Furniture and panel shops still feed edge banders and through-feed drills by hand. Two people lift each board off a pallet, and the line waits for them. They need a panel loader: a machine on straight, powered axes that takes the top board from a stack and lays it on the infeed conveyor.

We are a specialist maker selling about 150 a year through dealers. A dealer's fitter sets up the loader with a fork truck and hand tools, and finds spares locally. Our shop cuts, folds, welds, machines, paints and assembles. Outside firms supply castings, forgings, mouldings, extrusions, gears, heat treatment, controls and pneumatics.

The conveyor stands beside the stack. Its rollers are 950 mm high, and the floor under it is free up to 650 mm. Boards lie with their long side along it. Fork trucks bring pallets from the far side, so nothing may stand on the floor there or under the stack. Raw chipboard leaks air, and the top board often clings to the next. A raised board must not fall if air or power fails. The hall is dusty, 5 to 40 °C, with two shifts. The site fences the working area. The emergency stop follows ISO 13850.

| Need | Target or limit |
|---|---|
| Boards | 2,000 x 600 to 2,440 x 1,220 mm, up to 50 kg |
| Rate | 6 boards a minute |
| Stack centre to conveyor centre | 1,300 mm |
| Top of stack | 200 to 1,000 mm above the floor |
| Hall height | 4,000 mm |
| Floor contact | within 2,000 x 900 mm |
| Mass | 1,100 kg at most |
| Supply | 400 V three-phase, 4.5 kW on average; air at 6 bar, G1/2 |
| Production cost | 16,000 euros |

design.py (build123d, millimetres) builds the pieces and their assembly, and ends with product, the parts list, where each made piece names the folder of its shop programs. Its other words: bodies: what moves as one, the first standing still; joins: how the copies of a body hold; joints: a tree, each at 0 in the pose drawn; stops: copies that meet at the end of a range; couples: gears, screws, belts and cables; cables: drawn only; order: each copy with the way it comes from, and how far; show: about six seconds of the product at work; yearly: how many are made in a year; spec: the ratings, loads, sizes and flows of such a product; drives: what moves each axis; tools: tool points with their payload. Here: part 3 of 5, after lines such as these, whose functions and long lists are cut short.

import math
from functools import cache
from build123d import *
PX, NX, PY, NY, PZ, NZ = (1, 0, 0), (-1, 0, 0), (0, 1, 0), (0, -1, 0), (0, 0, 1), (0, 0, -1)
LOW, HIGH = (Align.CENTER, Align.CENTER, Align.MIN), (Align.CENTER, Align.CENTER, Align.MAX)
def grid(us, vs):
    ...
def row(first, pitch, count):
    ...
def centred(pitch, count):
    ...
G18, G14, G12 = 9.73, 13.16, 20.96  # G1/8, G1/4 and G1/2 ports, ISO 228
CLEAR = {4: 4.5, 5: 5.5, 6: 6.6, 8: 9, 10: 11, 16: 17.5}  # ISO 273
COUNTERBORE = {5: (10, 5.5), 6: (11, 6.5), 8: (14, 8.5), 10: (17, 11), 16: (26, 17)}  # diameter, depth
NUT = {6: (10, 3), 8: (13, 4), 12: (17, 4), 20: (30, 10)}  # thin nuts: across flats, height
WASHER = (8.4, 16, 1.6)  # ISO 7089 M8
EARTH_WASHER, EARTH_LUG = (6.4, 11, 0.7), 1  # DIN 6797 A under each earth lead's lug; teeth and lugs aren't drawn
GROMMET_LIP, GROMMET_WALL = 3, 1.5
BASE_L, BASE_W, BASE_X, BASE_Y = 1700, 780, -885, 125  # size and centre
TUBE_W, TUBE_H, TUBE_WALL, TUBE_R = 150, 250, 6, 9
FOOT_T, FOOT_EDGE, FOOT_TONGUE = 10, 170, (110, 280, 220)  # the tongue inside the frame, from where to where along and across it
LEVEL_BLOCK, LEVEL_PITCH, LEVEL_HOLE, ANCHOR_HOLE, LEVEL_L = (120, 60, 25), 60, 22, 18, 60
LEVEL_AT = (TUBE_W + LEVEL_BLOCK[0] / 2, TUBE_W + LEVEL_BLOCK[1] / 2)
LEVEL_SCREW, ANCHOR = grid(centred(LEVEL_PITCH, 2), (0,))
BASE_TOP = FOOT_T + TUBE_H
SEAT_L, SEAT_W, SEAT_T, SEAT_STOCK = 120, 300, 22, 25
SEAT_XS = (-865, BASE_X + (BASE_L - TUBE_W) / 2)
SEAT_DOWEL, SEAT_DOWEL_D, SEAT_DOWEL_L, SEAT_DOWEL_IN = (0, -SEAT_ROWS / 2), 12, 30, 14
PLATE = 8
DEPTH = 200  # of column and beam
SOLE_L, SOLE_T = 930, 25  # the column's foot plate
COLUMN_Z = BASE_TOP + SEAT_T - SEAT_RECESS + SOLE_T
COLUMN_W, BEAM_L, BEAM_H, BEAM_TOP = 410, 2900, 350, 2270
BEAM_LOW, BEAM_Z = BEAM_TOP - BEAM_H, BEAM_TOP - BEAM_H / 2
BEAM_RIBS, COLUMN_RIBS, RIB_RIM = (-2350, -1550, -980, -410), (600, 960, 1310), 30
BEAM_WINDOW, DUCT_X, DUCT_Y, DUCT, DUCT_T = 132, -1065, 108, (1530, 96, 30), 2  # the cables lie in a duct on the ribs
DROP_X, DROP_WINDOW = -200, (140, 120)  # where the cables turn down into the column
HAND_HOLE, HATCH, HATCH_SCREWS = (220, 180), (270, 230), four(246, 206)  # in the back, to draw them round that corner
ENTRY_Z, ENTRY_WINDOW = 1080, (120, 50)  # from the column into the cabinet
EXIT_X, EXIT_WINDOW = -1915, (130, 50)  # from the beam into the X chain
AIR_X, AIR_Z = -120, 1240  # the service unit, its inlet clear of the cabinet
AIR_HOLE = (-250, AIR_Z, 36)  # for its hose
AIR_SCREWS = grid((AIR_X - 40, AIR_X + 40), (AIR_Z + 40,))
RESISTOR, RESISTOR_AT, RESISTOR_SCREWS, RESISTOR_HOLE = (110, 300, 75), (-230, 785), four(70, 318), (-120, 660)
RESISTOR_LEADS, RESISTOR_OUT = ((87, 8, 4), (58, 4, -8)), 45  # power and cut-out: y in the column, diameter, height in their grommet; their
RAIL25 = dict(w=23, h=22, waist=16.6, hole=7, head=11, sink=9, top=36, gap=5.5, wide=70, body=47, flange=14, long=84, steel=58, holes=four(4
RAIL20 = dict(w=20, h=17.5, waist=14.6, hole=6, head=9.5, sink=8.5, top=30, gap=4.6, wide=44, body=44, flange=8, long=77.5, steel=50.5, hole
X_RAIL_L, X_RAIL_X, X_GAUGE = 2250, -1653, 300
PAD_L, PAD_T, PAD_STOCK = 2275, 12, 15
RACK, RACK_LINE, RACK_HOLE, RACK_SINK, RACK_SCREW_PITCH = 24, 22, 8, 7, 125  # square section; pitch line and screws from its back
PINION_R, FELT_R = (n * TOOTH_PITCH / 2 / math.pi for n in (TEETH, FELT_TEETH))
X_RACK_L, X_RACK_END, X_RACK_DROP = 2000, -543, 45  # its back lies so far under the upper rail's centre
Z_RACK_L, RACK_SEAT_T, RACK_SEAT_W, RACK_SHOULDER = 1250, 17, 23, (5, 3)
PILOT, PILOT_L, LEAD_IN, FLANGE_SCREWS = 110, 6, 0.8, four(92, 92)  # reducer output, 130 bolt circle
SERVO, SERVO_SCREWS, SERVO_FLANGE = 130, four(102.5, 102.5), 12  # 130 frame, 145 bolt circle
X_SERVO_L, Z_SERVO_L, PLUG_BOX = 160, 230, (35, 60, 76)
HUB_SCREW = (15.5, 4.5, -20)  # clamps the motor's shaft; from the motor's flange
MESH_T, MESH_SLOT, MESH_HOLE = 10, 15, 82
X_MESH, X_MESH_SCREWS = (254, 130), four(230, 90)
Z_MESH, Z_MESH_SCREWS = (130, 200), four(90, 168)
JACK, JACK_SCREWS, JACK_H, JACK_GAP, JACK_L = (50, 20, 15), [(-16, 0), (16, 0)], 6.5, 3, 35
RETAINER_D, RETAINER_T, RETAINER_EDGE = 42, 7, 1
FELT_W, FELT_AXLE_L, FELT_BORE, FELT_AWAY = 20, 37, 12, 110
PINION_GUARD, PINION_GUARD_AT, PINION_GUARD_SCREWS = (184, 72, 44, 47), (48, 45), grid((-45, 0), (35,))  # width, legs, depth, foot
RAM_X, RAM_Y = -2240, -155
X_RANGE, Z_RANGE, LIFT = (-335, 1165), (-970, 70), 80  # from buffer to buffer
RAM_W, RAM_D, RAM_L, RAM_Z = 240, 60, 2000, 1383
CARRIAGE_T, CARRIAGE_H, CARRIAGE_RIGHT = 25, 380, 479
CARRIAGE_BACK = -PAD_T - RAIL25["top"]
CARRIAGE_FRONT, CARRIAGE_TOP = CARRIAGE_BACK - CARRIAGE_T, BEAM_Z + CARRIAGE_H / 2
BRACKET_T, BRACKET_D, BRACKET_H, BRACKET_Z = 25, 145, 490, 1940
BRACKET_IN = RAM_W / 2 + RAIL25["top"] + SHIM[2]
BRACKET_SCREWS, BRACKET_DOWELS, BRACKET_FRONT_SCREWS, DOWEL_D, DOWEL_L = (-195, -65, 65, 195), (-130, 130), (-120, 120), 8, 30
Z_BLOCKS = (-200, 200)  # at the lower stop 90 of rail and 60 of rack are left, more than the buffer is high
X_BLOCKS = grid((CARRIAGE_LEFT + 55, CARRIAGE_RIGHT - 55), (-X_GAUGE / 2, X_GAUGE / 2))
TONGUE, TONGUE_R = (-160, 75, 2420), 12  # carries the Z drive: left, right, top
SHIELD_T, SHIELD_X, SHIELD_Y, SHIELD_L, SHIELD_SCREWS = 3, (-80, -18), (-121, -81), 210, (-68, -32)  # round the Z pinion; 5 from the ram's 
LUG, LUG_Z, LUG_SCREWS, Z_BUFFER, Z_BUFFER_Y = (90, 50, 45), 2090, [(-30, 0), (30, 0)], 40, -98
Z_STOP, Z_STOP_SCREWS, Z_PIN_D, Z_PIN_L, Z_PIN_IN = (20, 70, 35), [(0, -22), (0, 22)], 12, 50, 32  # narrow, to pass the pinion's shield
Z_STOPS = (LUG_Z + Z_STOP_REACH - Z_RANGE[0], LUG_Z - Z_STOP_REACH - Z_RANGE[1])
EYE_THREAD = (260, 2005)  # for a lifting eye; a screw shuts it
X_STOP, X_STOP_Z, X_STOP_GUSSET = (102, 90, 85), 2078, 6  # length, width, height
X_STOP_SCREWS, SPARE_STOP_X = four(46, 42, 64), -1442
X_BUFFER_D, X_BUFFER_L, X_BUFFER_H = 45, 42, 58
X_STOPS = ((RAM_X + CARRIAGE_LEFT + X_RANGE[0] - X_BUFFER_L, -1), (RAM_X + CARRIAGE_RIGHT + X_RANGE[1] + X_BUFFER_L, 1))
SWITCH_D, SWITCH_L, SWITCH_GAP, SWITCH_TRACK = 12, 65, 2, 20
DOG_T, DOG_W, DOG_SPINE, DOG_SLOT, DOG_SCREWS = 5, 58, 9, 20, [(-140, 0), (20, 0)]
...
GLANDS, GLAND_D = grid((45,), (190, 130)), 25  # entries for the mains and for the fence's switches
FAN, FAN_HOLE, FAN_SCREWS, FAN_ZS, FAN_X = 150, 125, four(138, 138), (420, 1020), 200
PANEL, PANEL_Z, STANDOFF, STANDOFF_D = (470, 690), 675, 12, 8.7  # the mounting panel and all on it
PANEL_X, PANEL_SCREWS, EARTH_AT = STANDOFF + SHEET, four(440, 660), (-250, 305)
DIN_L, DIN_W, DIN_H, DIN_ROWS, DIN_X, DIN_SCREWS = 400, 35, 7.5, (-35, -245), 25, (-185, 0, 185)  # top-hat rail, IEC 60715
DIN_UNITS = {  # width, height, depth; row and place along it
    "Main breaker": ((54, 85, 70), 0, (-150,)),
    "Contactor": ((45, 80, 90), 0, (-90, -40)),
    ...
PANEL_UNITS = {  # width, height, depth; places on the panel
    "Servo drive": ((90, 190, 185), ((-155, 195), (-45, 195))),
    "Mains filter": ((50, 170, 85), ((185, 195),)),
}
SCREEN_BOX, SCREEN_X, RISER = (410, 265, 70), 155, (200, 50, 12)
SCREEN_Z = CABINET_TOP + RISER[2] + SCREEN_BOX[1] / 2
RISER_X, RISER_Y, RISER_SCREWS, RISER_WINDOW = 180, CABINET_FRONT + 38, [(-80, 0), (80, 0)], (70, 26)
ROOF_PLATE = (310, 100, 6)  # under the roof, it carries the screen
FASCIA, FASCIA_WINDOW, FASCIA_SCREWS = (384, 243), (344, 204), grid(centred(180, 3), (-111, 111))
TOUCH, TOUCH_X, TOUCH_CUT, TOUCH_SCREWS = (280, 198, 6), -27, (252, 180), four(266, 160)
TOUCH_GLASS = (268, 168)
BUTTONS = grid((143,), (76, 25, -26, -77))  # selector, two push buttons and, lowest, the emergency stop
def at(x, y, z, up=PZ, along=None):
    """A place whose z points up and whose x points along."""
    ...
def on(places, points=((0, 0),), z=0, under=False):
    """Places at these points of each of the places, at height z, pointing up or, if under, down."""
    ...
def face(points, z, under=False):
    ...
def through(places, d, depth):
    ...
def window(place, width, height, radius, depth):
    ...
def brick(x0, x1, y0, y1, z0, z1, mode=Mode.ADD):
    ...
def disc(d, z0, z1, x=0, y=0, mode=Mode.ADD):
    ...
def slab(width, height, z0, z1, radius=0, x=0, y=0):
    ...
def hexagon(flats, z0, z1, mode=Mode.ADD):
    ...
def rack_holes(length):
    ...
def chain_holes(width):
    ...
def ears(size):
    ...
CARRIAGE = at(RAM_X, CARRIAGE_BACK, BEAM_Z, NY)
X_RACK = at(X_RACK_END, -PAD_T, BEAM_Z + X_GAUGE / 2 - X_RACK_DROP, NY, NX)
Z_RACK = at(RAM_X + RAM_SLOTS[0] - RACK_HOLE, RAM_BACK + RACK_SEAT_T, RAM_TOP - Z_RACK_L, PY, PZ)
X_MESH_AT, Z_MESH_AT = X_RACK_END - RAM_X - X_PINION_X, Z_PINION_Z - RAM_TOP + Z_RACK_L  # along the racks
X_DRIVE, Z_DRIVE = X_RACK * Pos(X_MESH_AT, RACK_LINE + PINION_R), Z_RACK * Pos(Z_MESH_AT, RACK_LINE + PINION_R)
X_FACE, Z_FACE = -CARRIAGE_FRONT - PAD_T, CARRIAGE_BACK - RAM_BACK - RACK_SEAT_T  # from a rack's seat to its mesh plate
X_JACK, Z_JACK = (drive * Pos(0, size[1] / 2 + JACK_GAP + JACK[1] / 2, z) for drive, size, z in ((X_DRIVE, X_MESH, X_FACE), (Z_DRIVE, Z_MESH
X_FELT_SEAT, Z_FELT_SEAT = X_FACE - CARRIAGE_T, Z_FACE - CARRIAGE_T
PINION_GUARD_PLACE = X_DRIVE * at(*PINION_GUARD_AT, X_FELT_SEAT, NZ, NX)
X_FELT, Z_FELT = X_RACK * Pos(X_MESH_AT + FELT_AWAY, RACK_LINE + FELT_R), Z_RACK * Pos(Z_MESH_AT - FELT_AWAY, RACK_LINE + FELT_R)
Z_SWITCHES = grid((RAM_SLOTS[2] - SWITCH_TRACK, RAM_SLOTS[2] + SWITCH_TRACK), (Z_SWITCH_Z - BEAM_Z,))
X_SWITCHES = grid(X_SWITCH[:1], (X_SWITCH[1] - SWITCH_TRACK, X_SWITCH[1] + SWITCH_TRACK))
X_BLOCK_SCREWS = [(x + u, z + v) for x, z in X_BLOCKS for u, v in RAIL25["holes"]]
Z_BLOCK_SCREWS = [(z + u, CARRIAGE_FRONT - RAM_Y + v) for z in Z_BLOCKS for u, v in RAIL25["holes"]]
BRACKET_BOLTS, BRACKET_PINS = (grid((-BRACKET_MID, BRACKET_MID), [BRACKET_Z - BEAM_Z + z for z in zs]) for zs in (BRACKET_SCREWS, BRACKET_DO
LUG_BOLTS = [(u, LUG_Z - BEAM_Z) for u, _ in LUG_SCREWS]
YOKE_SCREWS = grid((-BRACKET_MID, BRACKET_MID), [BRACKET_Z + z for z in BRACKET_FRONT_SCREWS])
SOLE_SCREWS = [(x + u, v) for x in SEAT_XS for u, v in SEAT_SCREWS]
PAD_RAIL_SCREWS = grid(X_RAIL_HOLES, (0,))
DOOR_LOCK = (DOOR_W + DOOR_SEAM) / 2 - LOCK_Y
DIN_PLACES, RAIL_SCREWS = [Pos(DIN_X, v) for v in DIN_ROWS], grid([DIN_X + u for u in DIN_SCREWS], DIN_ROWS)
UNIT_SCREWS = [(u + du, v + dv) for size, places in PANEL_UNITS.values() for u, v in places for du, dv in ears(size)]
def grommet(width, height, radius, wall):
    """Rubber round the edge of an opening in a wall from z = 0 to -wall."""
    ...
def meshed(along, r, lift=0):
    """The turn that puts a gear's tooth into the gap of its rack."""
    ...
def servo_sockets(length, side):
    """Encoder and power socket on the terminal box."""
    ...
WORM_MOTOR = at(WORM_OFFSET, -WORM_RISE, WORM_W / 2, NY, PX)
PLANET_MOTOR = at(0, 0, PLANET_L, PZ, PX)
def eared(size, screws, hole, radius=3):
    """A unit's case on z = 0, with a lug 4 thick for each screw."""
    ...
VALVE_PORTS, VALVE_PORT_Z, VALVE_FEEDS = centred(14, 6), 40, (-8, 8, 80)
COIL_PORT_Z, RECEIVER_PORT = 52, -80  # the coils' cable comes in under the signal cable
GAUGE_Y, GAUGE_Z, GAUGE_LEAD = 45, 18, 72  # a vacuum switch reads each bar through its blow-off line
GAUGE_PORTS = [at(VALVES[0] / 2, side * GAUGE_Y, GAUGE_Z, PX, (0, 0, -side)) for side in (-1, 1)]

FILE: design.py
@cache
def make_valve_terminal():
    with BuildPart() as valves:
        eared(VALVES, VALVES_SCREWS, 5)
        with Locations(*face(grid((0,), centred(20, 7)), VALVES[2])):
            Box(VALVES[0], 1.5, 24, mode=Mode.SUBTRACT)  # six valves side by side
        through([at(u, end * VALVES[1] / 2, VALVE_PORT_Z, (0, end, 0)) for u in VALVE_PORTS for end in (-1, 1)], 8.2, 10)
        through([at(VALVES[0] / 2, -v, VALVE_PORT_Z, PX) for v in VALVE_FEEDS], 12.2, 10)
        through([at(VALVES[0] / 2, -VALVE_FEEDS[1], COIL_PORT_Z, PX)], 6.2, 10)
        through([at(VALVES[0] / 2, -RECEIVER_PORT, VALVE_PORT_Z, PX)], 8.2, 10)
        through(GAUGE_PORTS, G18, 8)
        through([at(VALVES[0] / 2, side * GAUGE_LEAD, GAUGE_Z, PX) for side in (-1, 1)], 4.2, 8)
    return valves.part


@cache
def make_air_receiver():
    """Its feet stand on z = 0, the port looks toward -y."""
    r = RECEIVER_D / 2
    with BuildPart() as receiver:
        with Locations(at(0, 0, r + 2, PY)):
            Cylinder(r, RECEIVER_L)
        fillet(receiver.edges().filter_by(GeomType.CIRCLE), 25)
        for end in (-1, 1):
            brick(-39, 39, end * (RECEIVER_L / 2 - 50), end * (RECEIVER_SCREWS[-1][1] + 9), 0, 4)
            brick(-25, 25, end * (RECEIVER_L / 2 - 50), end * (RECEIVER_L / 2 - 30), 4, r / 2)
        through(face(RECEIVER_SCREWS, 4), CLEAR[5], 4)
        through([at(0, -RECEIVER_L / 2, VALVE_PORT_Z, NY)], 8.2, 10)
    return receiver.part


@cache
def make_stack_sensor():
    with BuildPart() as eye:
        eared(EYE, EYE_SCREWS, 4)
        through(face([(0, -9), (0, 9)], EYE[2]), 12, 1.5)
        through([at(-EYE[0] / 2, 0, 30, NX)], 5, 5)
    return eye.part


SERVICE_OUT, SERVICE_W = 45, 110


@cache
def make_service_unit():
    """Shut-off valve, filter and regulator, with a gauge and a pressure switch; G1/2 inlet toward -x."""
    with BuildPart() as unit:
        slab(SERVICE_W, 60, 0, 3, 4, y=20)
        brick(-SERVICE_W / 2, SERVICE_W / 2, -25, 25, 3, SERVICE_OUT + 27)
        with Locations(at(20, 0, SERVICE_OUT, NY)):
            Cylinder(24, 140, align=LOW)
            Cylinder(12, 85, align=HIGH)
        disc(42, SERVICE_OUT + 27, SERVICE_OUT + 45, 20, 0)
        through([at(-SERVICE_W / 2, 0, SERVICE_OUT, NX)], G12, 14)
        through([at(SERVICE_W / 2, v, SERVICE_OUT, PX) for v in (0, 15)], 12.2, 14)
        through(face([(AIR_X - x, z - AIR_Z) for x, z in AIR_SCREWS], 3), CLEAR[6], 3)
    return unit.part


# ==== Electrics
TERMINAL_Z = 29  # height of the wire entries over the panel


def terminal_row(size):
    through([at(u, end * size[1] / 2, TERMINAL_Z, (0, end, 0)) for end in (-1, 1) for u in centred(10, max(int(size[0] // 10) - 1, 1))], 6, 8)

@cache
def din_unit(name):
    """A case that clips over the top-hat rail; the panel lies on z = 0."""
    size = width, height, depth = DIN_UNITS[name][0]
    with BuildPart() as unit:
        with BuildSketch(Plane.YZ):
            lip, step = DIN_W / 2, DIN_H + 0.7 * (depth - DIN_H)
            half = [(lip, DIN_H), (lip, DIN_H - 1), (lip - 0.6, DIN_H - 1), (lip + 0.4, DIN_H - 3.5), (height / 2, DIN_H - 3.5), (height / 2, step), (22.5, step), (22.5, depth)]
            Polygon(*half, *[(-x, y) for x, y in half[::-1]], align=None)
        extrude(amount=width / 2, both=True)
        terminal_row(size)
        through(face(grid(centred(10, max(int(width // 10) - 1, 1)), (5 - height / 2, height / 2 - 5)), step), 5, 4)
        if "breaker" in name:
            brick(3 - width / 2, width / 2 - 3, 2, 9, depth, depth + 8)
    return unit.part


DRIVE_SOCKETS = (TERMINAL_Z, 75, 115, 155)


@cache
def panel_unit(name):
    size = width, height, depth = PANEL_UNITS[name][0]
    with BuildPart() as unit:
        eared(size, ears(size), 5)
        if name == "Servo drive":
            through([at(0, end * height / 2, z, (0, end, 0)) for end in (-1, 1) for z in DRIVE_SOCKETS], 14, 6)
            window(Pos(-10, 60, depth), 44, 30, 2, 1.5)  # display
            with Locations(*[Pos(width / 2, 0, z) for z in row(15, 9, 8)]):
                Box(24, height, 4, mode=Mode.SUBTRACT)  # heat sink
        else:
            through([at(0, end * height / 2, TERMINAL_Z - 5, (0, end, 0)) for end in (-1, 1)], 8, 8)
    return unit.part


@cache
def make_braking_resistor():
    """A sealed element under a slotted guard; x runs away from its leads."""
    width, height, depth = RESISTOR
    with BuildPart() as resistor:
        eared(RESISTOR, RESISTOR_SCREWS, 6)
        with Locations(*face(grid((-24, 24), row(60 - height / 2, 14, 17)), depth)):
            Box(40, 5, 6, mode=Mode.SUBTRACT)
        for _, d, v in RESISTOR_LEADS:
            through([at(-width / 2, RESISTOR_HOLE[1] + v - RESISTOR_AT[1], RESISTOR_OUT, NX)], d + 0.2, 8)
    return resistor.part


@cache
def make_cable_entry():
    """A grommet that is shut by a membrane; each cable is pushed through a hole of its own size."""
    with BuildPart() as entry:
        add(grommet(*ENTRY_WINDOW, 20, PLATE + SHEET))
        slab(*ENTRY_WINDOW, -GROMMET_WALL, GROMMET_WALL, 20)
        for y, d, *_ in [*[(LANE_MIRROR - y, d) for name, (y, d) in LANES.items() if name != "air"], *RESISTOR_LEADS, PRESSURE_LEAD]:
            through(face([(y - DEPTH / 2, 0)], GROMMET_WALL), d, 2 * GROMMET_WALL)
    return entry.part


@cache
def make_door_seal():
    """Foam tape round the opening and down the mullion, butted at the corners."""
    width, height = 2 * (DOOR_W - DOOR_RIB) + DOOR_SEAM, CABINET_H - 2 * LINTEL - 2 - SEAL_W  # between the middles of the tapes
    with BuildPart() as seal:
        with BuildSketch():
            Rectangle(width + SEAL_W, height + SEAL_W)
            with Locations((-width / 4, 0), (width / 4, 0)):
                Rectangle(width / 2 - SEAL_W, height - SEAL_W, mode=Mode.SUBTRACT)
        extrude(amount=SEAL_T)
    return seal.part


@cache
def make_din_rail():
    with BuildPart() as rail_:
        with BuildSketch(Plane.YZ):
            half = [(13.5, 0), (13.5, DIN_H - 1), (DIN_W / 2, DIN_H - 1), (DIN_W / 2, DIN_H), (12.5, DIN_H), (12.5, 1)]
            Polygon(*half, *[(-x, y) for x, y in half[::-1]], align=None)
        extrude(amount=DIN_L / 2, both=True)
        through(face(grid(DIN_SCREWS, (0,)), 1), CLEAR[5], 1)
    return rail_.part


@cache
def operator(kind):
    """The front of a 22 mm control; the panel's face lies on z = 0."""
    with BuildPart() as head:
        disc(BUTTON_D, -16, 0)
        if kind == "isolator":
            slab(*ISOLATOR_PLATE[:2], 0, ISOLATOR_PLATE[2], 8)
            through(face(ISOLATOR_SCREWS, ISOLATOR_PLATE[2]), CLEAR[4], ISOLATOR_PLATE[2])
            disc(30, ISOLATOR_PLATE[2], 12)
        else:
            disc(29, 0, 9)
        if kind == "stop":
            disc(18, 9, 18)
            disc(30, 18, 32)
            fillet(head.edges().group_by(Axis.Z)[-1], 5)
        elif kind == "selector":
            slab(7, 26, 9, 24, 2)
        elif kind == "button":
            disc(23, 9, 12)
    return head.part


@cache
def make_cable_clip():
    """It stands on its adhesive pad; the lead runs along x through its eye."""
    with BuildPart() as clip:
        slab(*CLIP[:2], 0, CLIP[2], 3)
        slab(6, 9, CLIP[2], CLIP_H + 5)
        through([at(3, 0, CLIP_H, PX)], 5.2, 6)
    return clip.part


@cache
def make_isolator_knob():
    with BuildPart() as knob:
        disc(20, 12, 20)
        slab(6, 20, 20, 30, 2)
    return knob.part


@cache
def contact_block(width, depth):
    """Its ring nut screws onto the operator from behind the panel."""
    with BuildPart() as block:
        disc(30, -SHEET - 15, -SHEET)
        slab(width, width, -SHEET - depth, -SHEET - 15, 2)
        disc(BUTTON_D, -17, 0, mode=Mode.SUBTRACT)
        through([at(u, end * width / 2, 8 - SHEET - depth, (0, end, 0)) for u in (-10, 10) for end in (-1, 1)], 6, 6)
    return block.part


@cache
def make_isolator():
    """Four screws hold it and the plate of its handle to the cabinet's wall."""
    with BuildPart() as isolator:
        add(contact_block(*ISOLATOR_BLOCK))
        slab(*ISOLATOR_PLATE[:2], -SHEET - 15, -SHEET, 8)
        disc(BUTTON_HOLE, -17, 0, mode=Mode.SUBTRACT)
        through(face(ISOLATOR_SCREWS, -SHEET), 4, 10)
    return isolator.part


@cache
def make_touch_panel():
    with BuildPart() as panel:
        slab(*TOUCH[:2], 0, TOUCH[2], 4)
        slab(TOUCH_CUT[0] - 1, TOUCH_CUT[1] - 1, -48, 0, 3)
        window(Pos(0, 0, TOUCH[2]), TOUCH_GLASS[0] + 3, TOUCH_GLASS[1] + 3, 1, 1)
        through(face(TOUCH_SCREWS, 0, True), 4, 4.6)
        through([at(RISER_X - 15 - SCREEN_X - TOUCH_X, 0.5 - TOUCH_CUT[1] / 2, CABINET_FRONT - RISER_Y, NY)], 10, 8)
    return panel.part


@cache
def make_touch_glass():
    with BuildPart() as glass:
        slab(*TOUCH_GLASS, TOUCH[2] - 1, TOUCH[2], 1)
    return glass.part


@cache
def fan_grille(driven):
    with BuildPart() as grille:
        slab(FAN, FAN, 0, 6, 4)
        slab(FAN_HOLE - 1, FAN_HOLE - 1, -55 if driven else -18, 0, 12)
        disc(FAN_HOLE - 9, -55, -2, mode=Mode.SUBTRACT)
        with Locations(*face(grid((0,), centred(11, 10)), 2)):
            Box(112, 6, 8, mode=Mode.SUBTRACT)
        if driven:
            disc(44, -55, -22)
            with Locations((0, 0, -40)), PolarLocations(40, 7), Locations(Rot(35, 0, 0)):
                Box(39, 26, 1.5)
        through(face(FAN_SCREWS, 6), CLEAR[4], 6)
    return grille.part


@cache
def make_gland():
    with BuildPart() as gland:
        disc(GLAND_D, -10, 0)
        hexagon(33, 0, 6)
        disc(30, 6, 30)
        fillet(gland.edges().group_by(Axis.Z)[-1], 5)
        Hole(6.6)
    return gland.part


@cache
def make_blanking_plug():
    with BuildPart() as plug:
        with BuildSketch(Plane.XZ):
            r = PLUG_D / 2
            Polygon((0, 0), (r - 1.3, 0), (r - 1.3, -8), (r - 0.5, -8), (r + 0.4, -SHEET), (r - 0.1, -SHEET), (r - 0.1, 0), (r + 5, 0), (r + 4, 2), (0, 2), align=None)
        revolve()
    return plug.part


LOCK_DEEP = CABINET_W - SEAL_X + MULLION[2]


@cache
def make_lock_housing():
    with BuildPart() as housing:
        disc(26, -3, 0)
        disc(LOCK_D, 0, LOCK_DEEP - 0.2)
        Hole(6.1)
    return housing.part


@cache
def make_lock_cam():
    with BuildPart() as cam:
        disc(12, -3, LOCK_DEEP)
        slab(8, 8, LOCK_DEEP, LOCK_DEEP + 3.8)
        disc(5, LOCK_DEEP - 8, LOCK_DEEP + 4, mode=Mode.SUBTRACT)
        brick(-1, 1, -6, 6, -3, 0, Mode.SUBTRACT)
    return cam.part


@cache
def make_lock_tongue():
    """Its ramps ride up behind the mullion and draw the door into its seal."""
    run, rise = LOCK_RAMP
    with BuildPart() as tongue:
        slab(LOCK_TONGUE + 9, 18, LOCK_DEEP, LOCK_DEEP + 4, 4, x=(LOCK_TONGUE - 9) / 2)
        with BuildSketch(Plane.YZ.offset(12)):
            for side in (-1, 1):
                Polygon(*[(side * (9 - run), LOCK_DEEP), (side * 9, LOCK_DEEP), (side * 9, LOCK_DEEP + rise)][::side], align=None)
        extrude(amount=LOCK_TONGUE, mode=Mode.SUBTRACT)
        Box(8.1, 8.1, 4 * LOCK_DEEP, mode=Mode.SUBTRACT)
    return tongue.part


@cache
def make_lock_wing():
    with BuildPart() as wing:
        slab(8, 50, -18, -3.2, 3)
        disc(20, -8, -3.2)
        brick(-1, 1, -5, 5, -3.2, 0)
    return wing.part


# ==== Where every copy stands, and in what order it goes in
AT, BODIES, SCREWS, CLINCHED = {}, {"frame": []}, {}, []
CAP, BUTTON, SUNK = ("Cap screw", "ISO4762"), ("Button screw", "ISO7380"), ("Sunk screw", "ISO10642")
HERE = Location()


def spot(place, x=0, y=0, z=0):
    return [round(v, 3) + 0 for v in (place * Pos(x, y, z)).position]


def aim(place, way=PZ):
    return [round(b - a, 3) + 0 for a, b in zip(spot(place), spot(place, *way))]


def copies(name, places, body="frame"):
    known = AT.setdefault(name, [])
    names = [f"{name}-{len(known) + k + 1}" for k in range(len(places))]
    known += places
    BODIES.setdefault(body, []).extend(names)
    return names


def fit(name, places, body="frame", travel=40, way=PZ):
    """Steps that bring copies in, each along that way of its own place."""
    steps = {}
    for copy, place in zip(copies(name, places, body), places):
        steps.setdefault(tuple(aim(place, way)), []).append(copy)
    return [{"put": names, "from": list(side), "travel": travel} for side, names in steps.items()]


def unit(parts, side, travel):
    """One step for copies that go in together, as the parts of a bought unit do: name, place and body of each."""
    return [{"put": [c for name, place, body in parts for c in copies(name, [place], body)], "from": list(side), "travel": travel}]


def screws(kind, d, length, places, body="frame", travel=None):
    name = f"{kind[0]} M{d}x{length}"
    SCREWS[name] = f"{kind[1]} M{d}x{length}"
    return fit(name, places, body, travel or length + 25)


def then(steps, *moves):
    """The same steps, with further moves on the way out."""
    return [{"put": step["put"], "path": [[v * step["travel"] for v in step["from"]], *map(list, moves)]} for step in steps]


def washed(d, length, places, body="frame"):
    return fit("Washer M8", places, body, 10) + screws(CAP, d, length, on(places, z=WASHER[2]), body)


def slot_nuts(d, places, slot, travel, body):
    """Nuts under these places of a profile's face; they slide in from the end of the slot."""
    return fit(f"Slot nut M{d}", [at(*spot(p, z=-SLOT_LIP), aim(p), slot) for p in places], body, travel, PX)


def clinch_nuts(d, places, sheet, body="frame"):
    """Nuts that are pressed into this piece of sheet before it goes on."""
    steps = fit(f"Clinch nut M{d}", places, body, 8)
    CLINCHED.extend([f"{sheet}-1", copy, "press"] for step in steps for copy in step["put"])
    return steps


def group(name, steps, side=None, travel=None, path=None):
    return [{"group": name, "steps": steps}, {"put": ["@" + name], **({"path": path} if path else {"from": list(side), "travel": travel})}]


def turned(place, angles, x=0, y=0):
    return [place * Rot(0, 0, a) * Pos(x, y) for a in angles]


def base_steps():
    floor = Pos(BASE_X, BASE_Y)
    middle = floor * Pos(0, 0, FOOT_T + TUBE_H / 2)
    sides = ((-1, -1), (1, -1), (1, 1), (-1, 1))
    corners = [floor * Pos(u * BASE_L / 2, v * BASE_W / 2) for u, v in sides]
    feet = [p * at(0, 0, FOOT_T * (u != v), (0, 0, u * v), (-u, 0, 0)) for p, (u, v) in zip(corners, sides)]
    blocks = [p * at(-u * LEVEL_AT[0], -v * LEVEL_AT[1], FOOT_T, PZ, (-u, 0, 0)) for p, (u, v) in zip(corners, sides)]
    pads = [Pos(x, DEPTH / 2, BASE_TOP) for x in SEAT_XS]
    return [{"put": copies("Foot", feet), "from": list(PZ), "travel": 40},
            *fit("Base side", turned(middle, (0, 180), y=(TUBE_W - BASE_W) / 2), travel=300),
            *fit("Base end", turned(middle, (90, 270), y=(TUBE_W - BASE_L) / 2), travel=300),
            *fit("Base cross", [at(SEAT_XS[0], BASE_Y, FOOT_T + TUBE_H / 2, PZ, PY)], travel=300),
            *fit("Levelling block", blocks, travel=300),
            *fit("Seat pad", pads),
            *fit("Dowel 12x30", on(pads, [SEAT_DOWEL], SEAT_T - SEAT_DOWEL_IN)),
            *fit("Levelling screw", on(blocks, [LEVEL_SCREW], LEVEL_L - FOOT_T), travel=300)]


X_RAILS = [at(X_RAIL_X, -PAD_T, BEAM_Z + side * X_GAUGE / 2, NY) for side in (1, -1)]
RAIL_SEAT = RAIL25["h"] - RAIL25["sink"]
X_CHAIN = at(X_CHAIN_END, X_CHAIN_Y, X_CHAIN_Z, NY, PX)
SERVICE, BRAKING_RESISTOR = at(AIR_X, DEPTH, AIR_Z, PY, NX), at(RESISTOR_AT[0], DEPTH, RESISTOR_AT[1], PY, NX)


def chain_screws(chain_at, width, runs, moving):
    """Where the heads bear inside a chain's end bracket."""
    x, y = (runs[0] - runs[1], 2 * CHAIN_R + CHAIN_H / 2 - CHAIN_RUNG[1]) if moving else (0, CHAIN_RUNG[1] - CHAIN_H / 2)
    return [chain_at * at(x - CHAIN_TONGUE / 2, y, z, NY if moving else PY) for z in chain_holes(width)]


def behind_bracket(heads, t):
    """Where their nuts sit, behind a sheet of that thickness."""
    return on(heads, z=-CHAIN_RUNG[1] - t, under=True)


def frame_steps():
    mid, sole, hatch = DEPTH / 2, Pos(0, DEPTH / 2, COLUMN_Z - SOLE_T), at(DROP_X, DEPTH, BEAM_Z, PY)
    tray = [*fit("Chain tray", [Pos(TRAY_X, DEPTH, TRAY_Z)]), *clinch_nuts(6, behind_bracket(chain_screws(X_CHAIN, X_CHAIN_W, X_CHAIN_RUNS, False), TRAY_T), "Chain tray")]
    weldment = [*fit("Frame front", [at(0, PLATE, 0, NY)]),
                *fit("Outer wall", [at(-PLATE, 0, 0, PX)], travel=DEPTH, way=PX),
                *fit("Beam bottom", [Pos(0, mid, BEAM_LOW)], travel=DEPTH, way=PY),
                *fit("Inner wall", [at(0, DEPTH - PLATE, 0, NY)], travel=DEPTH, way=NZ),
                *fit("Column rib", [Pos(-COLUMN_W / 2, mid, z) for z in COLUMN_RIBS], travel=DEPTH, way=PY),
                *fit("Beam rib", [at(x, mid, BEAM_Z, PX, NZ) for x in BEAM_RIBS], travel=DEPTH, way=PY),
                *fit("Cable duct", [Pos(DUCT_X, DUCT_Y, BEAM_Z - BEAM_WINDOW / 2)], travel=BEAM_L, way=NX),
                *fit("Beam end", [at(-BEAM_L, mid, BEAM_Z, PX, NZ)], travel=DEPTH, way=PY),
                *fit("Beam top", [Pos(0, mid, BEAM_TOP - PLATE)]),
                *fit("Frame back", [at(0, DEPTH, 0, NY)], way=NZ),
                *fit("Foot plate", [sole], way=NZ),
                *fit("Upper pad", on(X_RAILS[:1], z=-PAD_T)),
                *fit("Lower pad", on(X_RAILS[1:], z=-PAD_T))]
    dogs = [at(x, X_SWITCH[1], BEAM_TOP, PZ, (way, 0, 0)) for x, way in X_DOGS]
    return [*group("frame", weldment, PZ, 60),
            *screws(CAP, 16, 25, on([sole], SOLE_SCREWS, SOLE_T - COUNTERBORE[16][1])),
            *fit("X rail", X_RAILS),
            *screws(CAP, 6, 20, on(X_RAILS, PAD_RAIL_SCREWS, RAIL_SEAT)),
            *fit("X rack", [X_RACK]),
            *screws(CAP, 6, 25, on([X_RACK], grid(rack_holes(X_RACK_L), (RACK_HOLE,)), RACK - RACK_SINK)),
            *fit("Dog", dogs),
            *screws(BUTTON, 6, 12, on(dogs, DOG_SCREWS, DOG_T)),
            *group("tray", tray, PY, 40),
            *screws(BUTTON, 6, 10, [at(TRAY_X + u, DEPTH + TRAY_T, TRAY_Z + v, PY) for u, v in TRAY_SCREWS]),
            *fit("Beam grommet", [at(EXIT_X, DEPTH, X_CHAIN_Z, PY)]),
            *fit("Hose grommet", [at(x, DEPTH, z, PY) for x, z in (AIR_HOLE[:2], RESISTOR_HOLE)]),
            *fit("Braking resistor", [BRAKING_RESISTOR]),
            *screws(BUTTON, 6, 12, on([BRAKING_RESISTOR], RESISTOR_SCREWS, 4)),
            *fit("Hatch", [hatch]),
            *screws(BUTTON, 6, 10, on([hatch], HATCH_SCREWS, SHEET)),
            *fit("Service unit", [SERVICE]),
            *screws(BUTTON, 6, 10, [at(x, DEPTH + 3, z, PY) for x, z in AIR_SCREWS])]


def stop_steps(name, x, way):
    angle = at(x, 0, X_STOP_Z, NY, (way, 0, 0))
    gussets = [angle * at(PLATE, v + X_STOP_GUSSET / 2, PLATE, NY) for v in centred(X_STOP[1] - X_STOP_GUSSET - 4, 2)]
    stop = [*fit("Stop angle", [angle]), *fit("Stop gusset", gussets, way=PY, travel=100),
            *fit("X buffer", [angle * at(0, 0, X_BUFFER_H, NX)]), *fit("Thin nut M8", [angle * at(PLATE, 0, X_BUFFER_H, PX)])]
    return [*group(name, stop, NY, 60), *screws(CAP, 8, 16, on([angle], X_STOP_SCREWS, PLATE))]


ROOT = Pos(RAM_X, 0, 0)
BRACKETS = [at(RAM_X + side * BRACKET_IN, CARRIAGE_FRONT, BRACKET_Z, (side, 0, 0), (0, 0, side)) for side in (1, -1)]


def felt_steps(axis, place, seat, along):
    low = seat - FELT_AXLE_L + 4
    parts = [("Felt axle", place * at(0, 0, seat, NZ), "carriage"),
             ("Felt pinion", place * Pos(0, 0, low) * meshed(along, FELT_R, low + (FELT_W - RACK) / 2), f"{axis} felt")]
    return unit(parts, aim(place, NZ), 30)


def switch_steps(places, lock, way):
    """Switches in tapped holes, each with a lock nut at that height over its face."""
    return [*fit("Proximity switch", places, "carriage", SWITCH_L + 10), *fit("Lock nut M12", on(places, z=lock), "carriage", SWITCH_L, way)]


def carriage_steps():
    on_it, t = "carriage", CARRIAGE_T
    lug = CARRIAGE * Pos(0, LUG_Z - BEAM_Z, t)
    face_y = RAM_BACK + DOG_T + SWITCH_GAP
    guard = [*fit("Pinion guard", [PINION_GUARD_PLACE], on_it), *clinch_nuts(5, on([PINION_GUARD_PLACE], PINION_GUARD_SCREWS, SKIN), "Pinion guard", on_it)]
    plate = [*fit("Carriage plate", [CARRIAGE], on_it),
             *fit("Dowel 8x30", on([CARRIAGE], BRACKET_PINS, t - DOWEL_L / 2), on_it),
             *fit("Z bracket", BRACKETS, on_it, way=PY),
             *screws(CAP, 10, 35, on([CARRIAGE], BRACKET_BOLTS, COUNTERBORE[10][1], True), on_it),
             *fit("Buffer lug", [lug], on_it),
             *screws(CAP, 8, 35, on([CARRIAGE], LUG_BOLTS, COUNTERBORE[8][1], True), on_it),
             *fit("Z buffer", [at(RAM_X, Z_BUFFER_Y, LUG_Z + side * LUG[1] / 2, (0, 0, side)) for side in (1, -1)], on_it),
             *felt_steps("x", X_FELT, X_FELT_SEAT, X_MESH_AT + FELT_AWAY),
             *group("pinion guard", guard, PY, 60),
             *screws(BUTTON, 5, 30, on([PINION_GUARD_PLACE], PINION_GUARD_SCREWS, -t, True), on_it),
             *felt_steps("z", Z_FELT, Z_FELT_SEAT, Z_MESH_AT - FELT_AWAY),
             *switch_steps([at(RAM_X + x, face_y, BEAM_Z + z, PY) for x, z in Z_SWITCHES], CARRIAGE_FRONT - face_y - NUT[12][1], NZ)]
    blocks = [at(RAM_X + x, -PAD_T, BEAM_Z + z, NY) for x, z in X_BLOCKS]
    return [*fit("Block 25", blocks[2:], on_it, 1050, NX), *fit("Block 25", blocks[:2], on_it, 500, NX),
            *group("carriage", plate, NY, 60),
            *screws(CAP, 8, 30, on([CARRIAGE], X_BLOCK_SCREWS, t - COUNTERBORE[8][1]), on_it),
            *washed(8, 12, [at(RAM_X + EYE_THREAD[0], CARRIAGE_FRONT, EYE_THREAD[1], NY)], on_it)]


RAM = Pos(RAM_X, RAM_Y, RAM_Z)
SOLE = Pos(RAM_X, RAM_Y, SPINE_TOP)
Z_RAILS = [at(RAM_X + side * RAM_W / 2, RAM_Y, Z_RAIL_Z, (side, 0, 0), PZ) for side in (1, -1)]
Z_CHAIN = at(RAM_X + Z_CHAIN_X, MAST_Y - CHAIN_H / 2, Z_CHAIN_END, PX, PZ)


def ram_steps():
    on_it = "ram"
    walls = [p * at(0, -RAM_D / 2 - SOCKET_PLAY, 0, NY) for p in turned(RAM, (0, 180))]
    cheeks = [p * at(RAM_W / 2 + SOCKET_PLAY, 0, 0, PX) for p in turned(RAM, (0, 180))]
    ribs = [p * at(u + RIB_T / 2, -RAM_D / 2 - SOCKET_PLAY - RIB_T, 0, NX, NY) for p in turned(RAM, (0, 180)) for u in (-RIB_X, RIB_X)]
    stops = [at(RAM_X, RAM_BACK, z, PY) for z in Z_STOPS]
    dogs = [at(RAM_X + RAM_SLOTS[2], RAM_BACK, Z_SWITCH_Z - z, PY, way) for z, way in zip(Z_RANGE, (PZ, NZ))]
    foot = [*fit("Ram sole", [SOLE], on_it), *fit("Foot wall", walls, on_it), *fit("Foot cheek", cheeks, on_it), *fit("Foot rib", ribs, on_it, 80, PY)]
    ram = [*fit("Ram", [RAM], on_it),
           *slot_nuts(8, on(walls, WALL_SCREWS, -SOCKET_PLAY) + on(cheeks, CHEEK_SCREWS, -SOCKET_PLAY), NZ, 100, on_it),
           *group("ram foot", foot, NZ, 100),
           *screws(SUNK, 8, 30, on([SOLE], grid(RAM_CORES, (0,)), 0, True), on_it),
           *fit("Foot shim", on(walls, grid(RAM_SLOTS, (0,)), -SOCKET_PLAY) + on(cheeks, z=-SOCKET_PLAY), on_it, 90, PY),
           *screws(CAP, 8, 16, on(walls, WALL_SCREWS, RIB_T) + on(cheeks, CHEEK_SCREWS, RIB_T), on_it),
           *fit("Rail slot bar", on(Z_RAILS, z=-SLOT_LIP), on_it, RAM_L, PX),
           *fit("Z rail", Z_RAILS, on_it),
           *screws(CAP, 6, 25, on(Z_RAILS, grid(Z_RAIL_HOLES, (0,)), RAIL_SEAT), on_it),
           *fit("Rack slot bar", [Z_RACK * Pos(Z_RACK_L / 2, RACK_HOLE, -RACK_SEAT_T - SLOT_LIP)], on_it, Z_RACK_L + 20, PX),
           *fit("Rack seat", [Z_RACK], on_it),
           *fit("Z rack", [Z_RACK], on_it),
           *screws(CAP, 6, 45, on([Z_RACK], grid(rack_holes(Z_RACK_L), (RACK_HOLE,)), RACK - RACK_SINK), on_it),
           *slot_nuts(8, on(stops, Z_STOP_SCREWS), PZ, RAM_L, on_it),
           *fit("Stop pin", on(stops, z=-Z_PIN_IN), on_it, Z_PIN_L),
           *fit("Ram stop", stops, on_it),
           *screws(CAP, 8, 45, on(stops, Z_STOP_SCREWS, Z_STOP[2]), on_it),
           *slot_nuts(6, on(dogs, DOG_SCREWS), PZ, RAM_L, on_it),
           *fit("Dog", dogs, on_it),
           *screws(BUTTON, 6, 16, on(dogs, DOG_SCREWS, DOG_T), on_it),
           *[step for z in Z_BLOCKS for step in fit("Block 25", on(Z_RAILS, [(BRACKET_Z + z - Z_RAIL_Z, 0)]), "carriage", Z_RAIL_L, PX)]]
    shims = [("Block shim", place, "carriage") for place in on(Z_RAILS, grid([BRACKET_Z + z - Z_RAIL_Z for z in Z_BLOCKS], (0,)), RAIL25["top"])]
    return [*group("ram", ram, NY, 200), *unit(shims, NY, 120), *screws(CAP, 8, 30, on(BRACKETS, Z_BLOCK_SCREWS, BRACKET_T - COUNTERBORE[8][1]), "carriage")]


X_MOTOR, Z_MOTOR = X_DRIVE * Pos(0, 0, X_FACE + MESH_T) * WORM_MOTOR, Z_DRIVE * Pos(0, 0, Z_FACE + MESH_T) * PLANET_MOTOR
X_SOCKETS, Z_SOCKETS = [X_MOTOR * p for p in servo_sockets(X_SERVO_L, -1)], [Z_MOTOR * p for p in servo_sockets(Z_SERVO_L, 1)]


def drive_steps(axis, drive, seat, along, bolts, jack, motor, sockets, reducer):
    on_it, turning, rotor, name = "carriage", f"{axis} pinion", f"{axis} rotor", axis.upper()
    gear, tip = drive * meshed(along, PINION_R), JACK_L - JACK_GAP - JACK[1] / 2
    bench = [*unit(zip(reducer, (drive * Pos(0, 0, seat + MESH_T), gear, motor), (on_it, turning, rotor)), aim(drive), 40),
             *fit(f"{name} mesh plate", [drive * Pos(0, 0, seat)], on_it, 100, NZ),
             *screws(SUNK, 8, 25, on([drive], FLANGE_SCREWS, seat, True), on_it),
             *fit("Key", [gear], turning, 20, PY),
             *fit("Pinion", [gear], turning, 40, NZ),
             *fit("Pinion retainer", on([gear], under=True), turning),
             *screws(SUNK, 8, 25, on([gear], z=-RETAINER_T, under=True), turning)]
    return [*group(f"{axis} drive", bench, path=[aim(drive, (0, 5, 0)), aim(drive, (0, 0, 100))]),
            *washed(8, 30, on([drive], bolts, seat + MESH_T), on_it),
            *group(f"{axis} jack", [*fit("Jack block", [jack], on_it),
                                    *fit("Thin nut M6", [jack * at(0, JACK[1] / 2, JACK_H, PY)], on_it),
                                    *fit("Jack screw", [jack * at(0, tip, JACK_H, PY)], on_it)], aim(jack, PY), 40),
            *screws(CAP, 6, 25, on([jack], JACK_SCREWS, JACK[2]), on_it),
            *unit([(f"{name} motor stator", motor, on_it), (f"{name} motor rotor", motor, rotor)], aim(motor), 70),
            *screws(CAP, 8, 25, on([motor], SERVO_SCREWS, SERVO_FLANGE), on_it),
            *screws(CAP, 5, 12, [motor * at(*HUB_SCREW, PY)], rotor, 80),
            *fit("Encoder plug", sockets[:1], on_it, 20), *fit("Motor plug", sockets[1:], on_it, 20)]


JUNCTION_BOX = Pos(RAM_X + JUNCTION_AT[0], JUNCTION_AT[1], BRIDGE_TOP)

def chain_steps():
    on_it, mast = "carriage", Pos(RAM_X + Z_CHAIN_X, MAST_Y, BRIDGE_TOP)
    face_z, heads = BEAM_TOP + DOG_T + SWITCH_GAP, chain_screws(X_CHAIN, X_CHAIN_W, X_CHAIN_RUNS, True)
    hanger, (fixed, moving) = Pos(RAM_X, RAM_Y, RAM_TOP), (chain_screws(Z_CHAIN, Z_CHAIN_W, Z_CHAIN_RUNS, end) for end in (False, True))
    upright = [*fit("Mast foot", [mast], on_it), *fit("Chain mast", [mast * Pos(0, 0, MAST_FOOT[2])], on_it), *clinch_nuts(6, behind_bracket(fixed, MAST_T), "Chain mast", on_it)]
    return [*unit([("X chain fixed part", X_CHAIN, "frame"), ("X chain moving part", X_CHAIN, on_it)], PZ, 100),
            *screws(BUTTON, 6, 10, chain_screws(X_CHAIN, X_CHAIN_W, X_CHAIN_RUNS, False)),
            *fit("Chain spacer", on(heads, z=-CHAIN_RUNG[1], under=True), on_it),
            *fit("Bridge", [ROOT * Pos(0, 0, CARRIAGE_TOP)], on_it, 200),
            *screws(CAP, 8, 25, on([ROOT], grid(BRIDGE_SCREWS, (CARRIAGE_BACK - CARRIAGE_T / 2,)), BRIDGE_TOP), on_it),
            *fit("Bridge grommet", on([ROOT], [BRIDGE_SLOT[:2]], BRIDGE_TOP), on_it),
            *screws(BUTTON, 6, 40, heads, on_it),
            *switch_steps(on([ROOT], X_SWITCHES, face_z), BRIDGE_TOP - face_z, PZ),
            *fit("Junction box", [JUNCTION_BOX], on_it),
            *screws(BUTTON, 5, 10, on([JUNCTION_BOX], JUNCTION_SCREWS, 4), on_it),
            *group("mast", upright, PZ, 40),
            *screws(BUTTON, 6, 16, on([mast], MAST_SCREWS, MAST_FOOT[2]), on_it),
            *fit("Mast grommet", [at(RAM_X + Z_CHAIN_X, MAST_Y + MAST_T, MAST_WINDOW[0], PY)], on_it, 20),
            *fit("Ram grommet", [at(RAM_X + RAM_WINDOW[0], RAM_BACK, RAM_WINDOW[1], PY)], "ram"),
            *group("hanger", [*fit("Chain hanger", [hanger], "ram"), *clinch_nuts(6, behind_bracket(moving, HANGER_T), "Chain hanger", "ram")], PZ, 150),
            *screws(CAP, 8, 20, on([hanger], grid(RAM_CORES[1:], (0,)), HANGER_T), "ram"),
            *unit([("Z chain fixed part", Z_CHAIN, on_it), ("Z chain moving part", Z_CHAIN, "ram")], PZ, 900),
            *screws(BUTTON, 6, 10, fixed, on_it, 60),
            *screws(BUTTON, 6, 10, moving, "ram", 60)]


OILER = at(RAM_X, YOKE_Y - YOKE_T, OILER_Z, NY)
DIVIDER_PLACE = at(RAM_X + GUARD_LEFT + SKIN, *DIVIDER_AT, PX)


def cover_steps():
    on_it = "carriage"
    guard = [*fit("Drive guard", [ROOT], on_it), *fit("Grease divider", [DIVIDER_PLACE], on_it),
             *screws(BUTTON, 5, 10, on([DIVIDER_PLACE], DIVIDER_SCREWS, -SKIN, True), on_it)]
    heads = [at(RAM_X + side * HOOD_W / 2, y, z, (side, 0, 0)) for side in (-1, 1) for y, z in HOOD_SCREWS]
    yoke = [*fit("Yoke", [Pos(RAM_X, YOKE_Y)], on_it), *clinch_nuts(5, on(heads, z=-SKIN - YOKE_T, under=True), "Yoke", on_it),
            *clinch_nuts(6, on([OILER], OILER_SCREWS, -YOKE_T, True), "Yoke", on_it)]
    shield = ROOT * Pos(0, 0, TONGUE[2])
    return [*then(fit("Pinion shield", [shield], on_it, 65, PX), (0, 0, SHIELD_L + 90), (0, 10, 0), (CARRIAGE_RIGHT, 0, 0)),
            *screws(BUTTON, 5, 12, on([shield], grid(SHIELD_SCREWS, (CARRIAGE_BACK - CARRIAGE_T / 2,)), SHIELD_T), on_it),
            *group("guard", guard, NY, 200),
            *screws(BUTTON, 5, 12, [at(RAM_X + x, CARRIAGE_FRONT - SKIN, z, NY) for x, z in GUARD_FOOT_SCREWS], on_it),
            *screws(BUTTON, 5, 12, [at(RAM_X + CARRIAGE_RIGHT + SKIN, CARRIAGE_BACK - CARRIAGE_T / 2, z, PX) for z in GUARD_EDGE_SCREWS], on_it),
            *group("yoke", yoke, NY, 40),
            *screws(CAP, 8, 20, [at(RAM_X + x, YOKE_Y - YOKE_T, z, NY) for x, z in YOKE_SCREWS], on_it),
            *fit("Yoke grommet", [at(RAM_X + FEED_X, YOKE_Y - YOKE_T, DIVIDER_AT[1], NY)], on_it),
            *fit("Lubricator", [OILER], on_it, 80),
            *screws(BUTTON, 6, 12, on([OILER], OILER_SCREWS, 4), on_it),
            *fit("Hood", [ROOT], on_it, 260, NY),
            *screws(BUTTON, 5, 8, heads, on_it)]


ENDS = dict(zip(("front bar", "rear bar"), turned(Pos(RAM_X, RAM_Y), (0, 180), y=-BAR_Y)))  # their +y looks at the ram
VALVE_TERMINAL, STACK_SENSOR, RECEIVER = SOLE * at(VALVES_X, 0, 0, NZ), SOLE * at(*EYE_AT, 0, NZ), SOLE * at(*RECEIVER_AT, 0, NZ)
CAP_X = BAR_L / 2 - CAP_T


def bar_steps(body, end):
    bar = Pos(*spot(end, z=BAR_Z))
    ends = [p * at(TUBE_L / 2, 0, 0, PX) for p in turned(bar, (0, 180))]
    caps = on(ends, z=CAP_X - TUBE_L / 2)
    shoes = on([end], grid((-POST_X, POST_X, 0), (0,)), BAR_TOP)
    posts = [p * at(POST_RAIL_X, 0, BAR_TOP + SHOE[2], NX, PZ) for p in turned(end, (180, 0))]
    rails = on(posts, [(POST_H - POST_RAIL_L / 2, 0)])
    supply = [*fit("Supply cap", caps[:1], body), *fit("Gasket", ends[:1], body, way=NZ), *fit("Ejector", ends[:1], body, way=NZ),
              *screws(CAP, 4, 16, on(ends[:1], EJECTOR_SCREWS, -EJECTOR[2], True), body),
              *fit("Silencer", on(caps[:1], grid(EJECTOR_PORTS, (EJECTOR_Z,)), CAP_T), body),
              *fit("Push-in elbow", on([bar], grid((CAP_X + CAP_T / 2,), AIR_PORTS), BAR_H), body)]
    slides = [*fit("Post", posts, body), *fit("Post rail", rails, body),
              *screws(CAP, 5, 20, on(rails, grid(POST_RAIL_HOLES, (0,)), RAIL20["h"] - RAIL20["sink"]), body),
              *fit("Shoe", shoes[:2], body, way=NZ), *screws(SUNK, 8, 30, on(shoes[:2], POST_SCREWS, 0, True), body)]
    steps = [*fit("Vacuum bar", [bar], body),
             *slot_nuts(6, on(shoes, SHOE_SCREWS), PX, BAR_L, body),
             *group(f"{body} supply", supply, PX, 130),
             *fit("Gasket", ends[1:], body), *fit("Blind cap", caps[1:], body),
             *screws(CAP, 6, 35, on(caps, BAR_CORES, CAP_T - COUNTERBORE[6][1]), body),
             *fit("Check valve strip", [bar * Pos(0, 0, -STRIP_T)], body, way=NZ),
             *fit("Foam", [bar * Pos(0, 0, FOAM_Z - BAR_Z)], body, way=NZ),
             *group(f"{body} posts", slides, PZ, 40),
             *fit("Middle shoe", shoes[2:], body),
             *screws(SUNK, 6, 20, on(shoes, SHOE_SCREWS, SHOE[2]), body),
             *fit("Floating joint", on(shoes[2:], z=SHOE[2]), body)]
    return group(body, steps, NZ, 160)


def gripper_steps():
    on_it, ends = "ram", list(ENDS.values())
    plates = [p * at(SPINE_X + PROFILE_W / 2, 0, SPINE_Z, PX) for end in ends for p in turned(end, (180, 0))]
    covers = [end * at(0, -APRON_OFF, SPINE_Z - PROFILE_H / 2 - SKIN + APRON_H / 2, PY) for end in ends]
    under = on(ends, grid(APRON_SCREWS, (-CROSS_Y,)), SPINE_Z - PROFILE_H / 2, True)
    guides = [*fit("Block plate", plates, on_it),
              *fit("Block 20", [p * at(0, 0, CHEEK_PLATE[2] + RAIL20["top"], NZ, PY) for p in plates], on_it, way=NZ),
              *screws(CAP, 5, 10, on(plates, POST_BLOCK_SCREWS, COUNTERBORE[5][1], True), on_it)]
    steps = [*guides,
             *fit("Spine", [at(RAM_X + side * SPINE_X, RAM_Y, SPINE_Z, NY) for side in (-1, 1)], on_it, 100, PY)]
    for end in ends:
        crosses = [*fit("Cross profile", [end * at(0, v, SPINE_Z, PX) for v in (-CROSS_Y, CROSS_Y)], on_it),
                   *slot_nuts(8, on([end], SADDLE_SCREWS, SPINE_TOP), PX, CROSS_L, on_it),
                   *slot_nuts(6, under[:3] if end is ends[0] else under[3:], PX, CROSS_L, on_it)]
        steps += group(f"cross profiles {len(AT['Cross profile']) // 2}", crosses, PZ, 100)
    steps += screws(CAP, 8, 70, on(plates, CROSS_SCREWS, CHEEK_PLATE[2]), on_it)
    steps += slot_nuts(8, on([SOLE], SPINE_SCREWS), PY, SPINE_L, on_it)
    for body, end in ENDS.items():
        seat = end * Pos(0, 0, CYLINDER_Z)
        cylinder = [*unit([("Cylinder body", seat, on_it), ("Cylinder rod", seat, body)], PZ, 40),
                    *fit("Cylinder plate", [end * Pos(0, 0, SPINE_TOP)], on_it, 110, NZ),
                    *screws(CAP, 8, 20, on([end], CYLINDER_SCREWS, SPINE_TOP, True), on_it),
                    *fit("Push-in fitting", [seat * at(0, CYLINDER / 2, z, PY) for z in (CYLINDER_PORT, CYLINDER_L - CYLINDER_PORT)], on_it)]
        steps += group(f"{body} cylinder", cylinder, PZ, 110)
    steps += [*screws(CAP, 8, 20, on(ends, SADDLE_SCREWS, CYLINDER_Z), on_it),
              *fit("End cover", covers, on_it, 90, NZ),
              *screws(BUTTON, 6, 12, on(under, z=SKIN), on_it),
              *[step for body, end in ENDS.items() for step in bar_steps(body, end)]]
    return [*fit("Sole grommet", [SOLE * at(PLINTH_WINDOW[0], 0, 0, NZ)], on_it),
            *fit("Valve terminal", [VALVE_TERMINAL], on_it),
            *screws(BUTTON, 5, 12, on([VALVE_TERMINAL], VALVES_SCREWS, 4), on_it),
            *fit("Vacuum switch", [VALVE_TERMINAL * port for port in GAUGE_PORTS], on_it, 20),
            *fit("Air receiver", [RECEIVER], on_it),
            *screws(BUTTON, 5, 12, on([RECEIVER], RECEIVER_SCREWS, 4), on_it),
            *fit("Stack sensor", [STACK_SENSOR], on_it),
            *screws(BUTTON, 4, 12, on([STACK_SENSOR], EYE_SCREWS, 4), on_it),
            *group("gripper", steps, NZ, 100),
            *screws(CAP, 8, 20, on([SOLE], SPINE_SCREWS, PLINTH_T), on_it, 150)]


PANEL_AT = at(PANEL_X, CABINET_Y, PANEL_Z, PX)
FASCIA_AT = at(SCREEN_X, CABINET_FRONT - SHEET, SCREEN_Z, NY)
ISOLATOR, DOOR_FRAME = at(ISOLATOR_AT[0], CABINET_FRONT, ISOLATOR_AT[1], NY), at(SEAL_X, CABINET_Y, CABINET_MID, PX)
FANS = [at(FAN_X, CABINET_REAR, z, PY) for z in FAN_ZS]
DOORS = {name: at(CABINET_W, CABINET_Y + side * (DOOR_W + DOOR_SEAM) / 2, CABINET_MID - DOOR_PLAY / 2, NX, (0, -side, 0)) for name, side in (("front", -1), ("rear", 1))}


def earth_nut(stud, body="frame"):
    return fit("Toothed washer M6", on([stud], z=SHEET), body) + fit("Thin nut M6", on([stud], z=SHEET + EARTH_WASHER[2] + EARTH_LUG), body)


def cabinet_steps():
    floor, roof = Pos(0, CABINET_Y, CABINET_Z), at(0, CABINET_Y, CABINET_TOP, NZ)
    glands, earth = face(GLANDS, CABINET_Z, True), at(0, *EARTH_AT, PX)
    riser, under_roof = Pos(RISER_X, RISER_Y), CABINET_TOP - SHEET - ROOF_PLATE[2]
    lids = [step for name, lid, more in (("Cabinet floor", floor, []), ("Cabinet roof", roof, fit("Roof plate", on([riser], z=under_roof), way=NZ))) for step in group(
        name.lower(), [*fit(name, [lid]), *clinch_nuts(5, on([lid], PIVOTS, LINTEL - SHEET, True), name), *more], aim(lid, NZ), 80)]
    box = [*fit("Cabinet shell", [HERE]), *clinch_nuts(4, on(FANS, FAN_SCREWS, -SHEET, True), "Cabinet shell"),
           *fit("Door frame", [DOOR_FRAME], travel=CABINET_H, way=PY), *lids,
           *fit("Standoff", on([PANEL_AT], PANEL_SCREWS, -PANEL_X), way=NZ),
           *fit("Earth stud", [earth], way=NZ), *then(earth_nut(earth), (0, 100, 100), (CABINET_W, 0, 0)),
           *fit("Cable gland", glands), *fit("Gland nut", on(glands, z=-SHEET, under=True)),
           *fit("Blanking plug", [at(PLUG_AT[0], CABINET_FRONT, PLUG_AT[1], NY)])]
    panel = [*fit("Mounting panel", on([PANEL_AT], z=-SHEET)),
             *clinch_nuts(5, on([PANEL_AT], UNIT_SCREWS + RAIL_SCREWS, -SHEET, True), "Mounting panel"),
             *fit("Top-hat rail", [PANEL_AT * p for p in DIN_PLACES]),
             *screws(BUTTON, 5, 6, on([PANEL_AT], RAIL_SCREWS, 1)),
             *[step for name, (_, line, along) in DIN_UNITS.items() for step in fit(name, on([PANEL_AT * DIN_PLACES[line]], grid(along, (0,))))],
             *[step for name, (_, places) in PANEL_UNITS.items() for step in fit(name, on([PANEL_AT], places))],
             *screws(BUTTON, 5, 10, on([PANEL_AT], UNIT_SCREWS, 4))]
    housing = [*fit("Screen housing", [at(SCREEN_X, CABINET_FRONT, SCREEN_Z, PY)]),
               *clinch_nuts(4, on([FASCIA_AT], FASCIA_SCREWS, -2 * SHEET, True), "Screen housing"),
               *fit("Screen back", [at(SCREEN_X, CABINET_FRONT + SCREEN_BOX[2] - SHEET, SCREEN_Z, PY)]),
               *fit("Screen riser", on([riser], z=CABINET_TOP), way=NZ)]
    touch, keys = FASCIA_AT * Pos(TOUCH_X, 0), on([FASCIA_AT], BUTTONS)
    fascia = [*fit("Fascia", on([FASCIA_AT], z=-SHEET)),
              *unit([("Touch panel", touch, "frame"), ("Touch glass", touch, "frame")], NY, 60),
              *screws(BUTTON, 4, 6, on([touch], TOUCH_SCREWS, -SHEET, True)),
              *fit("Selector", keys[:1]), *fit("Push button", keys[1:3]), *fit("Stop button", keys[3:]),
              *fit("Selector contacts", keys[:1], way=NZ), *fit("Button contacts", keys[1:3], way=NZ), *fit("Stop contacts", keys[3:], way=NZ)]
    steps = [*group("cabinet", box, PX, 60),
             *washed(8, 12, on([at(SHEET, 0, 0, PX)], CABINET_SCREWS)),
             *fit("Cabinet grommet", [at(SHEET, DEPTH / 2, ENTRY_Z, PX)]),
             *fit("Toothed washer M6", [at(0, *FRAME_EARTH, PX)], travel=33),
             *screws(BUTTON, 6, 8, [at(EARTH_WASHER[2], *FRAME_EARTH, PX)]),
             *group("panel", panel, path=[[30, 0, 0], [0, 0, CABINET_MID - PANEL_Z], [CABINET_W, 0, 0]]),
             *screws(BUTTON, 6, 10, on([PANEL_AT], PANEL_SCREWS)),
             *then(fit("Cable clip", [Pos(CLIP_X, spot(door, *DOOR_EARTH)[1], CABINET_Z + SHEET) for door in DOORS.values()], travel=100), (CABINET_W, 0, 0)),
             *fit("Filter fan", FANS[:1], travel=70), *fit("Outlet filter", FANS[1:]),
             *screws(BUTTON, 4, 10, on(FANS, FAN_SCREWS, 6)),
             *unit([("Isolator handle", ISOLATOR, "frame"), ("Isolator knob", ISOLATOR, "frame")], NY, 30),
             *then(fit("Isolator", [ISOLATOR], travel=20, way=NZ), (60, 0, 0), (0, 80, 0), (CABINET_W, 0, 0)),
             *screws(BUTTON, 4, 16, on([ISOLATOR], ISOLATOR_SCREWS, ISOLATOR_PLATE[2])),
             *group("screen housing", housing, PZ, 40),
             *then(screws(BUTTON, 6, 16, on([riser], RISER_SCREWS, under_roof, True), travel=100), (0, 80, 0), (CABINET_W, 0, 0)),
             *fit("Riser grommet", on([riser], z=CABINET_TOP + RISER[2] + SHEET), travel=30),
             *group("fascia", fascia, NY, 70),
             *screws(BUTTON, 4, 8, on([FASCIA_AT], FASCIA_SCREWS)),
             *[{**step, "turn": {"at": spot(DOOR_FRAME), "axis": list(PX), "angle": 25}} for step in fit("Mullion", [DOOR_FRAME], travel=60)],
             *screws(BUTTON, 5, 8, on([DOOR_FRAME], MULLION_HOLES)),
             *fit("Door seal", [DOOR_FRAME])]
    for (name, door), side in zip(DOORS.items(), (-1, 1)):
        lock, leaf, cam = door * Pos(DOOR_LOCK, 0), f"{name} door", f"{name} lock"
        pivots = [at(PIVOT_X, CABINET_Y + side * PIVOT_Y, CABINET_MID - end * (CABINET_H / 2 - LINTEL), (0, 0, end)) for end in (1, -1)]
        steps += [*fit("Door washer", pivots, travel=10),
                  *group(leaf, [*fit("Door", [door], leaf), *fit("Door rib", [door * at(DOOR_RIB - DOOR_W / 2, 0, SHEET, PX)], leaf, way=PY),
                                *fit("Earth stud", on([door], [DOOR_EARTH]), leaf, way=NZ), *earth_nut(door * Pos(*DOOR_EARTH), leaf)], PX, 40),
                  *fit("Pivot screw", pivots, travel=20),
                  *unit([("Lock housing", lock, leaf), ("Lock spindle", lock, cam), *[("Lock wing", lock, cam)] * (side > 0)], PX, 45),
                  *fit("Lock nut M19", on([lock], z=SHEET), leaf),
                  *fit("Lock tongue", [lock], cam, 10),
                  *screws(BUTTON, 5, 8, on([lock], z=LOCK_DEEP + 4), cam)]
    return steps


ORDER = [*base_steps(), *frame_steps(), *carriage_steps(),
         *stop_steps("outer stop", *X_STOPS[0]), *stop_steps("inner stop", *X_STOPS[1]),
         *ram_steps(),
         *drive_steps("x", X_DRIVE, X_FACE, X_MESH_AT, X_MESH_SCREWS, X_JACK, X_MOTOR, X_SOCKETS, ("X reducer housing", "X reducer wheel", "X reducer worm")),
         *drive_steps("z", Z_DRIVE, Z_FACE, Z_MESH_AT, Z_MESH_SCREWS, Z_JACK, Z_MOTOR, Z_SOCKETS, ("Z reducer housing", "Z reducer carrier", "Z reducer sun")),
         *chain_steps(), *gripper_steps(), *cover_steps(), *cabinet_steps()]


# ==== Cables, hoses and grease lines
BLACK_SHEATH, POWER_SHEATH, ENCODER_SHEATH, HOSE, GREASE_TUBE = "black rubber", "#e8731a plastic", "#2f8f46 plastic", "#d9dde2 plastic", "#e6dfc4 plastic"
EARTH_SHEATH = "#9cb52c plastic"


def by(body, *corners, origin=HERE):
    """Corners of a cable's way that lie on this body; a fourth number is that bend's radius."""
    return [(body, Vector(spot(origin, *c[:3])), *c[3:]) for c in corners]
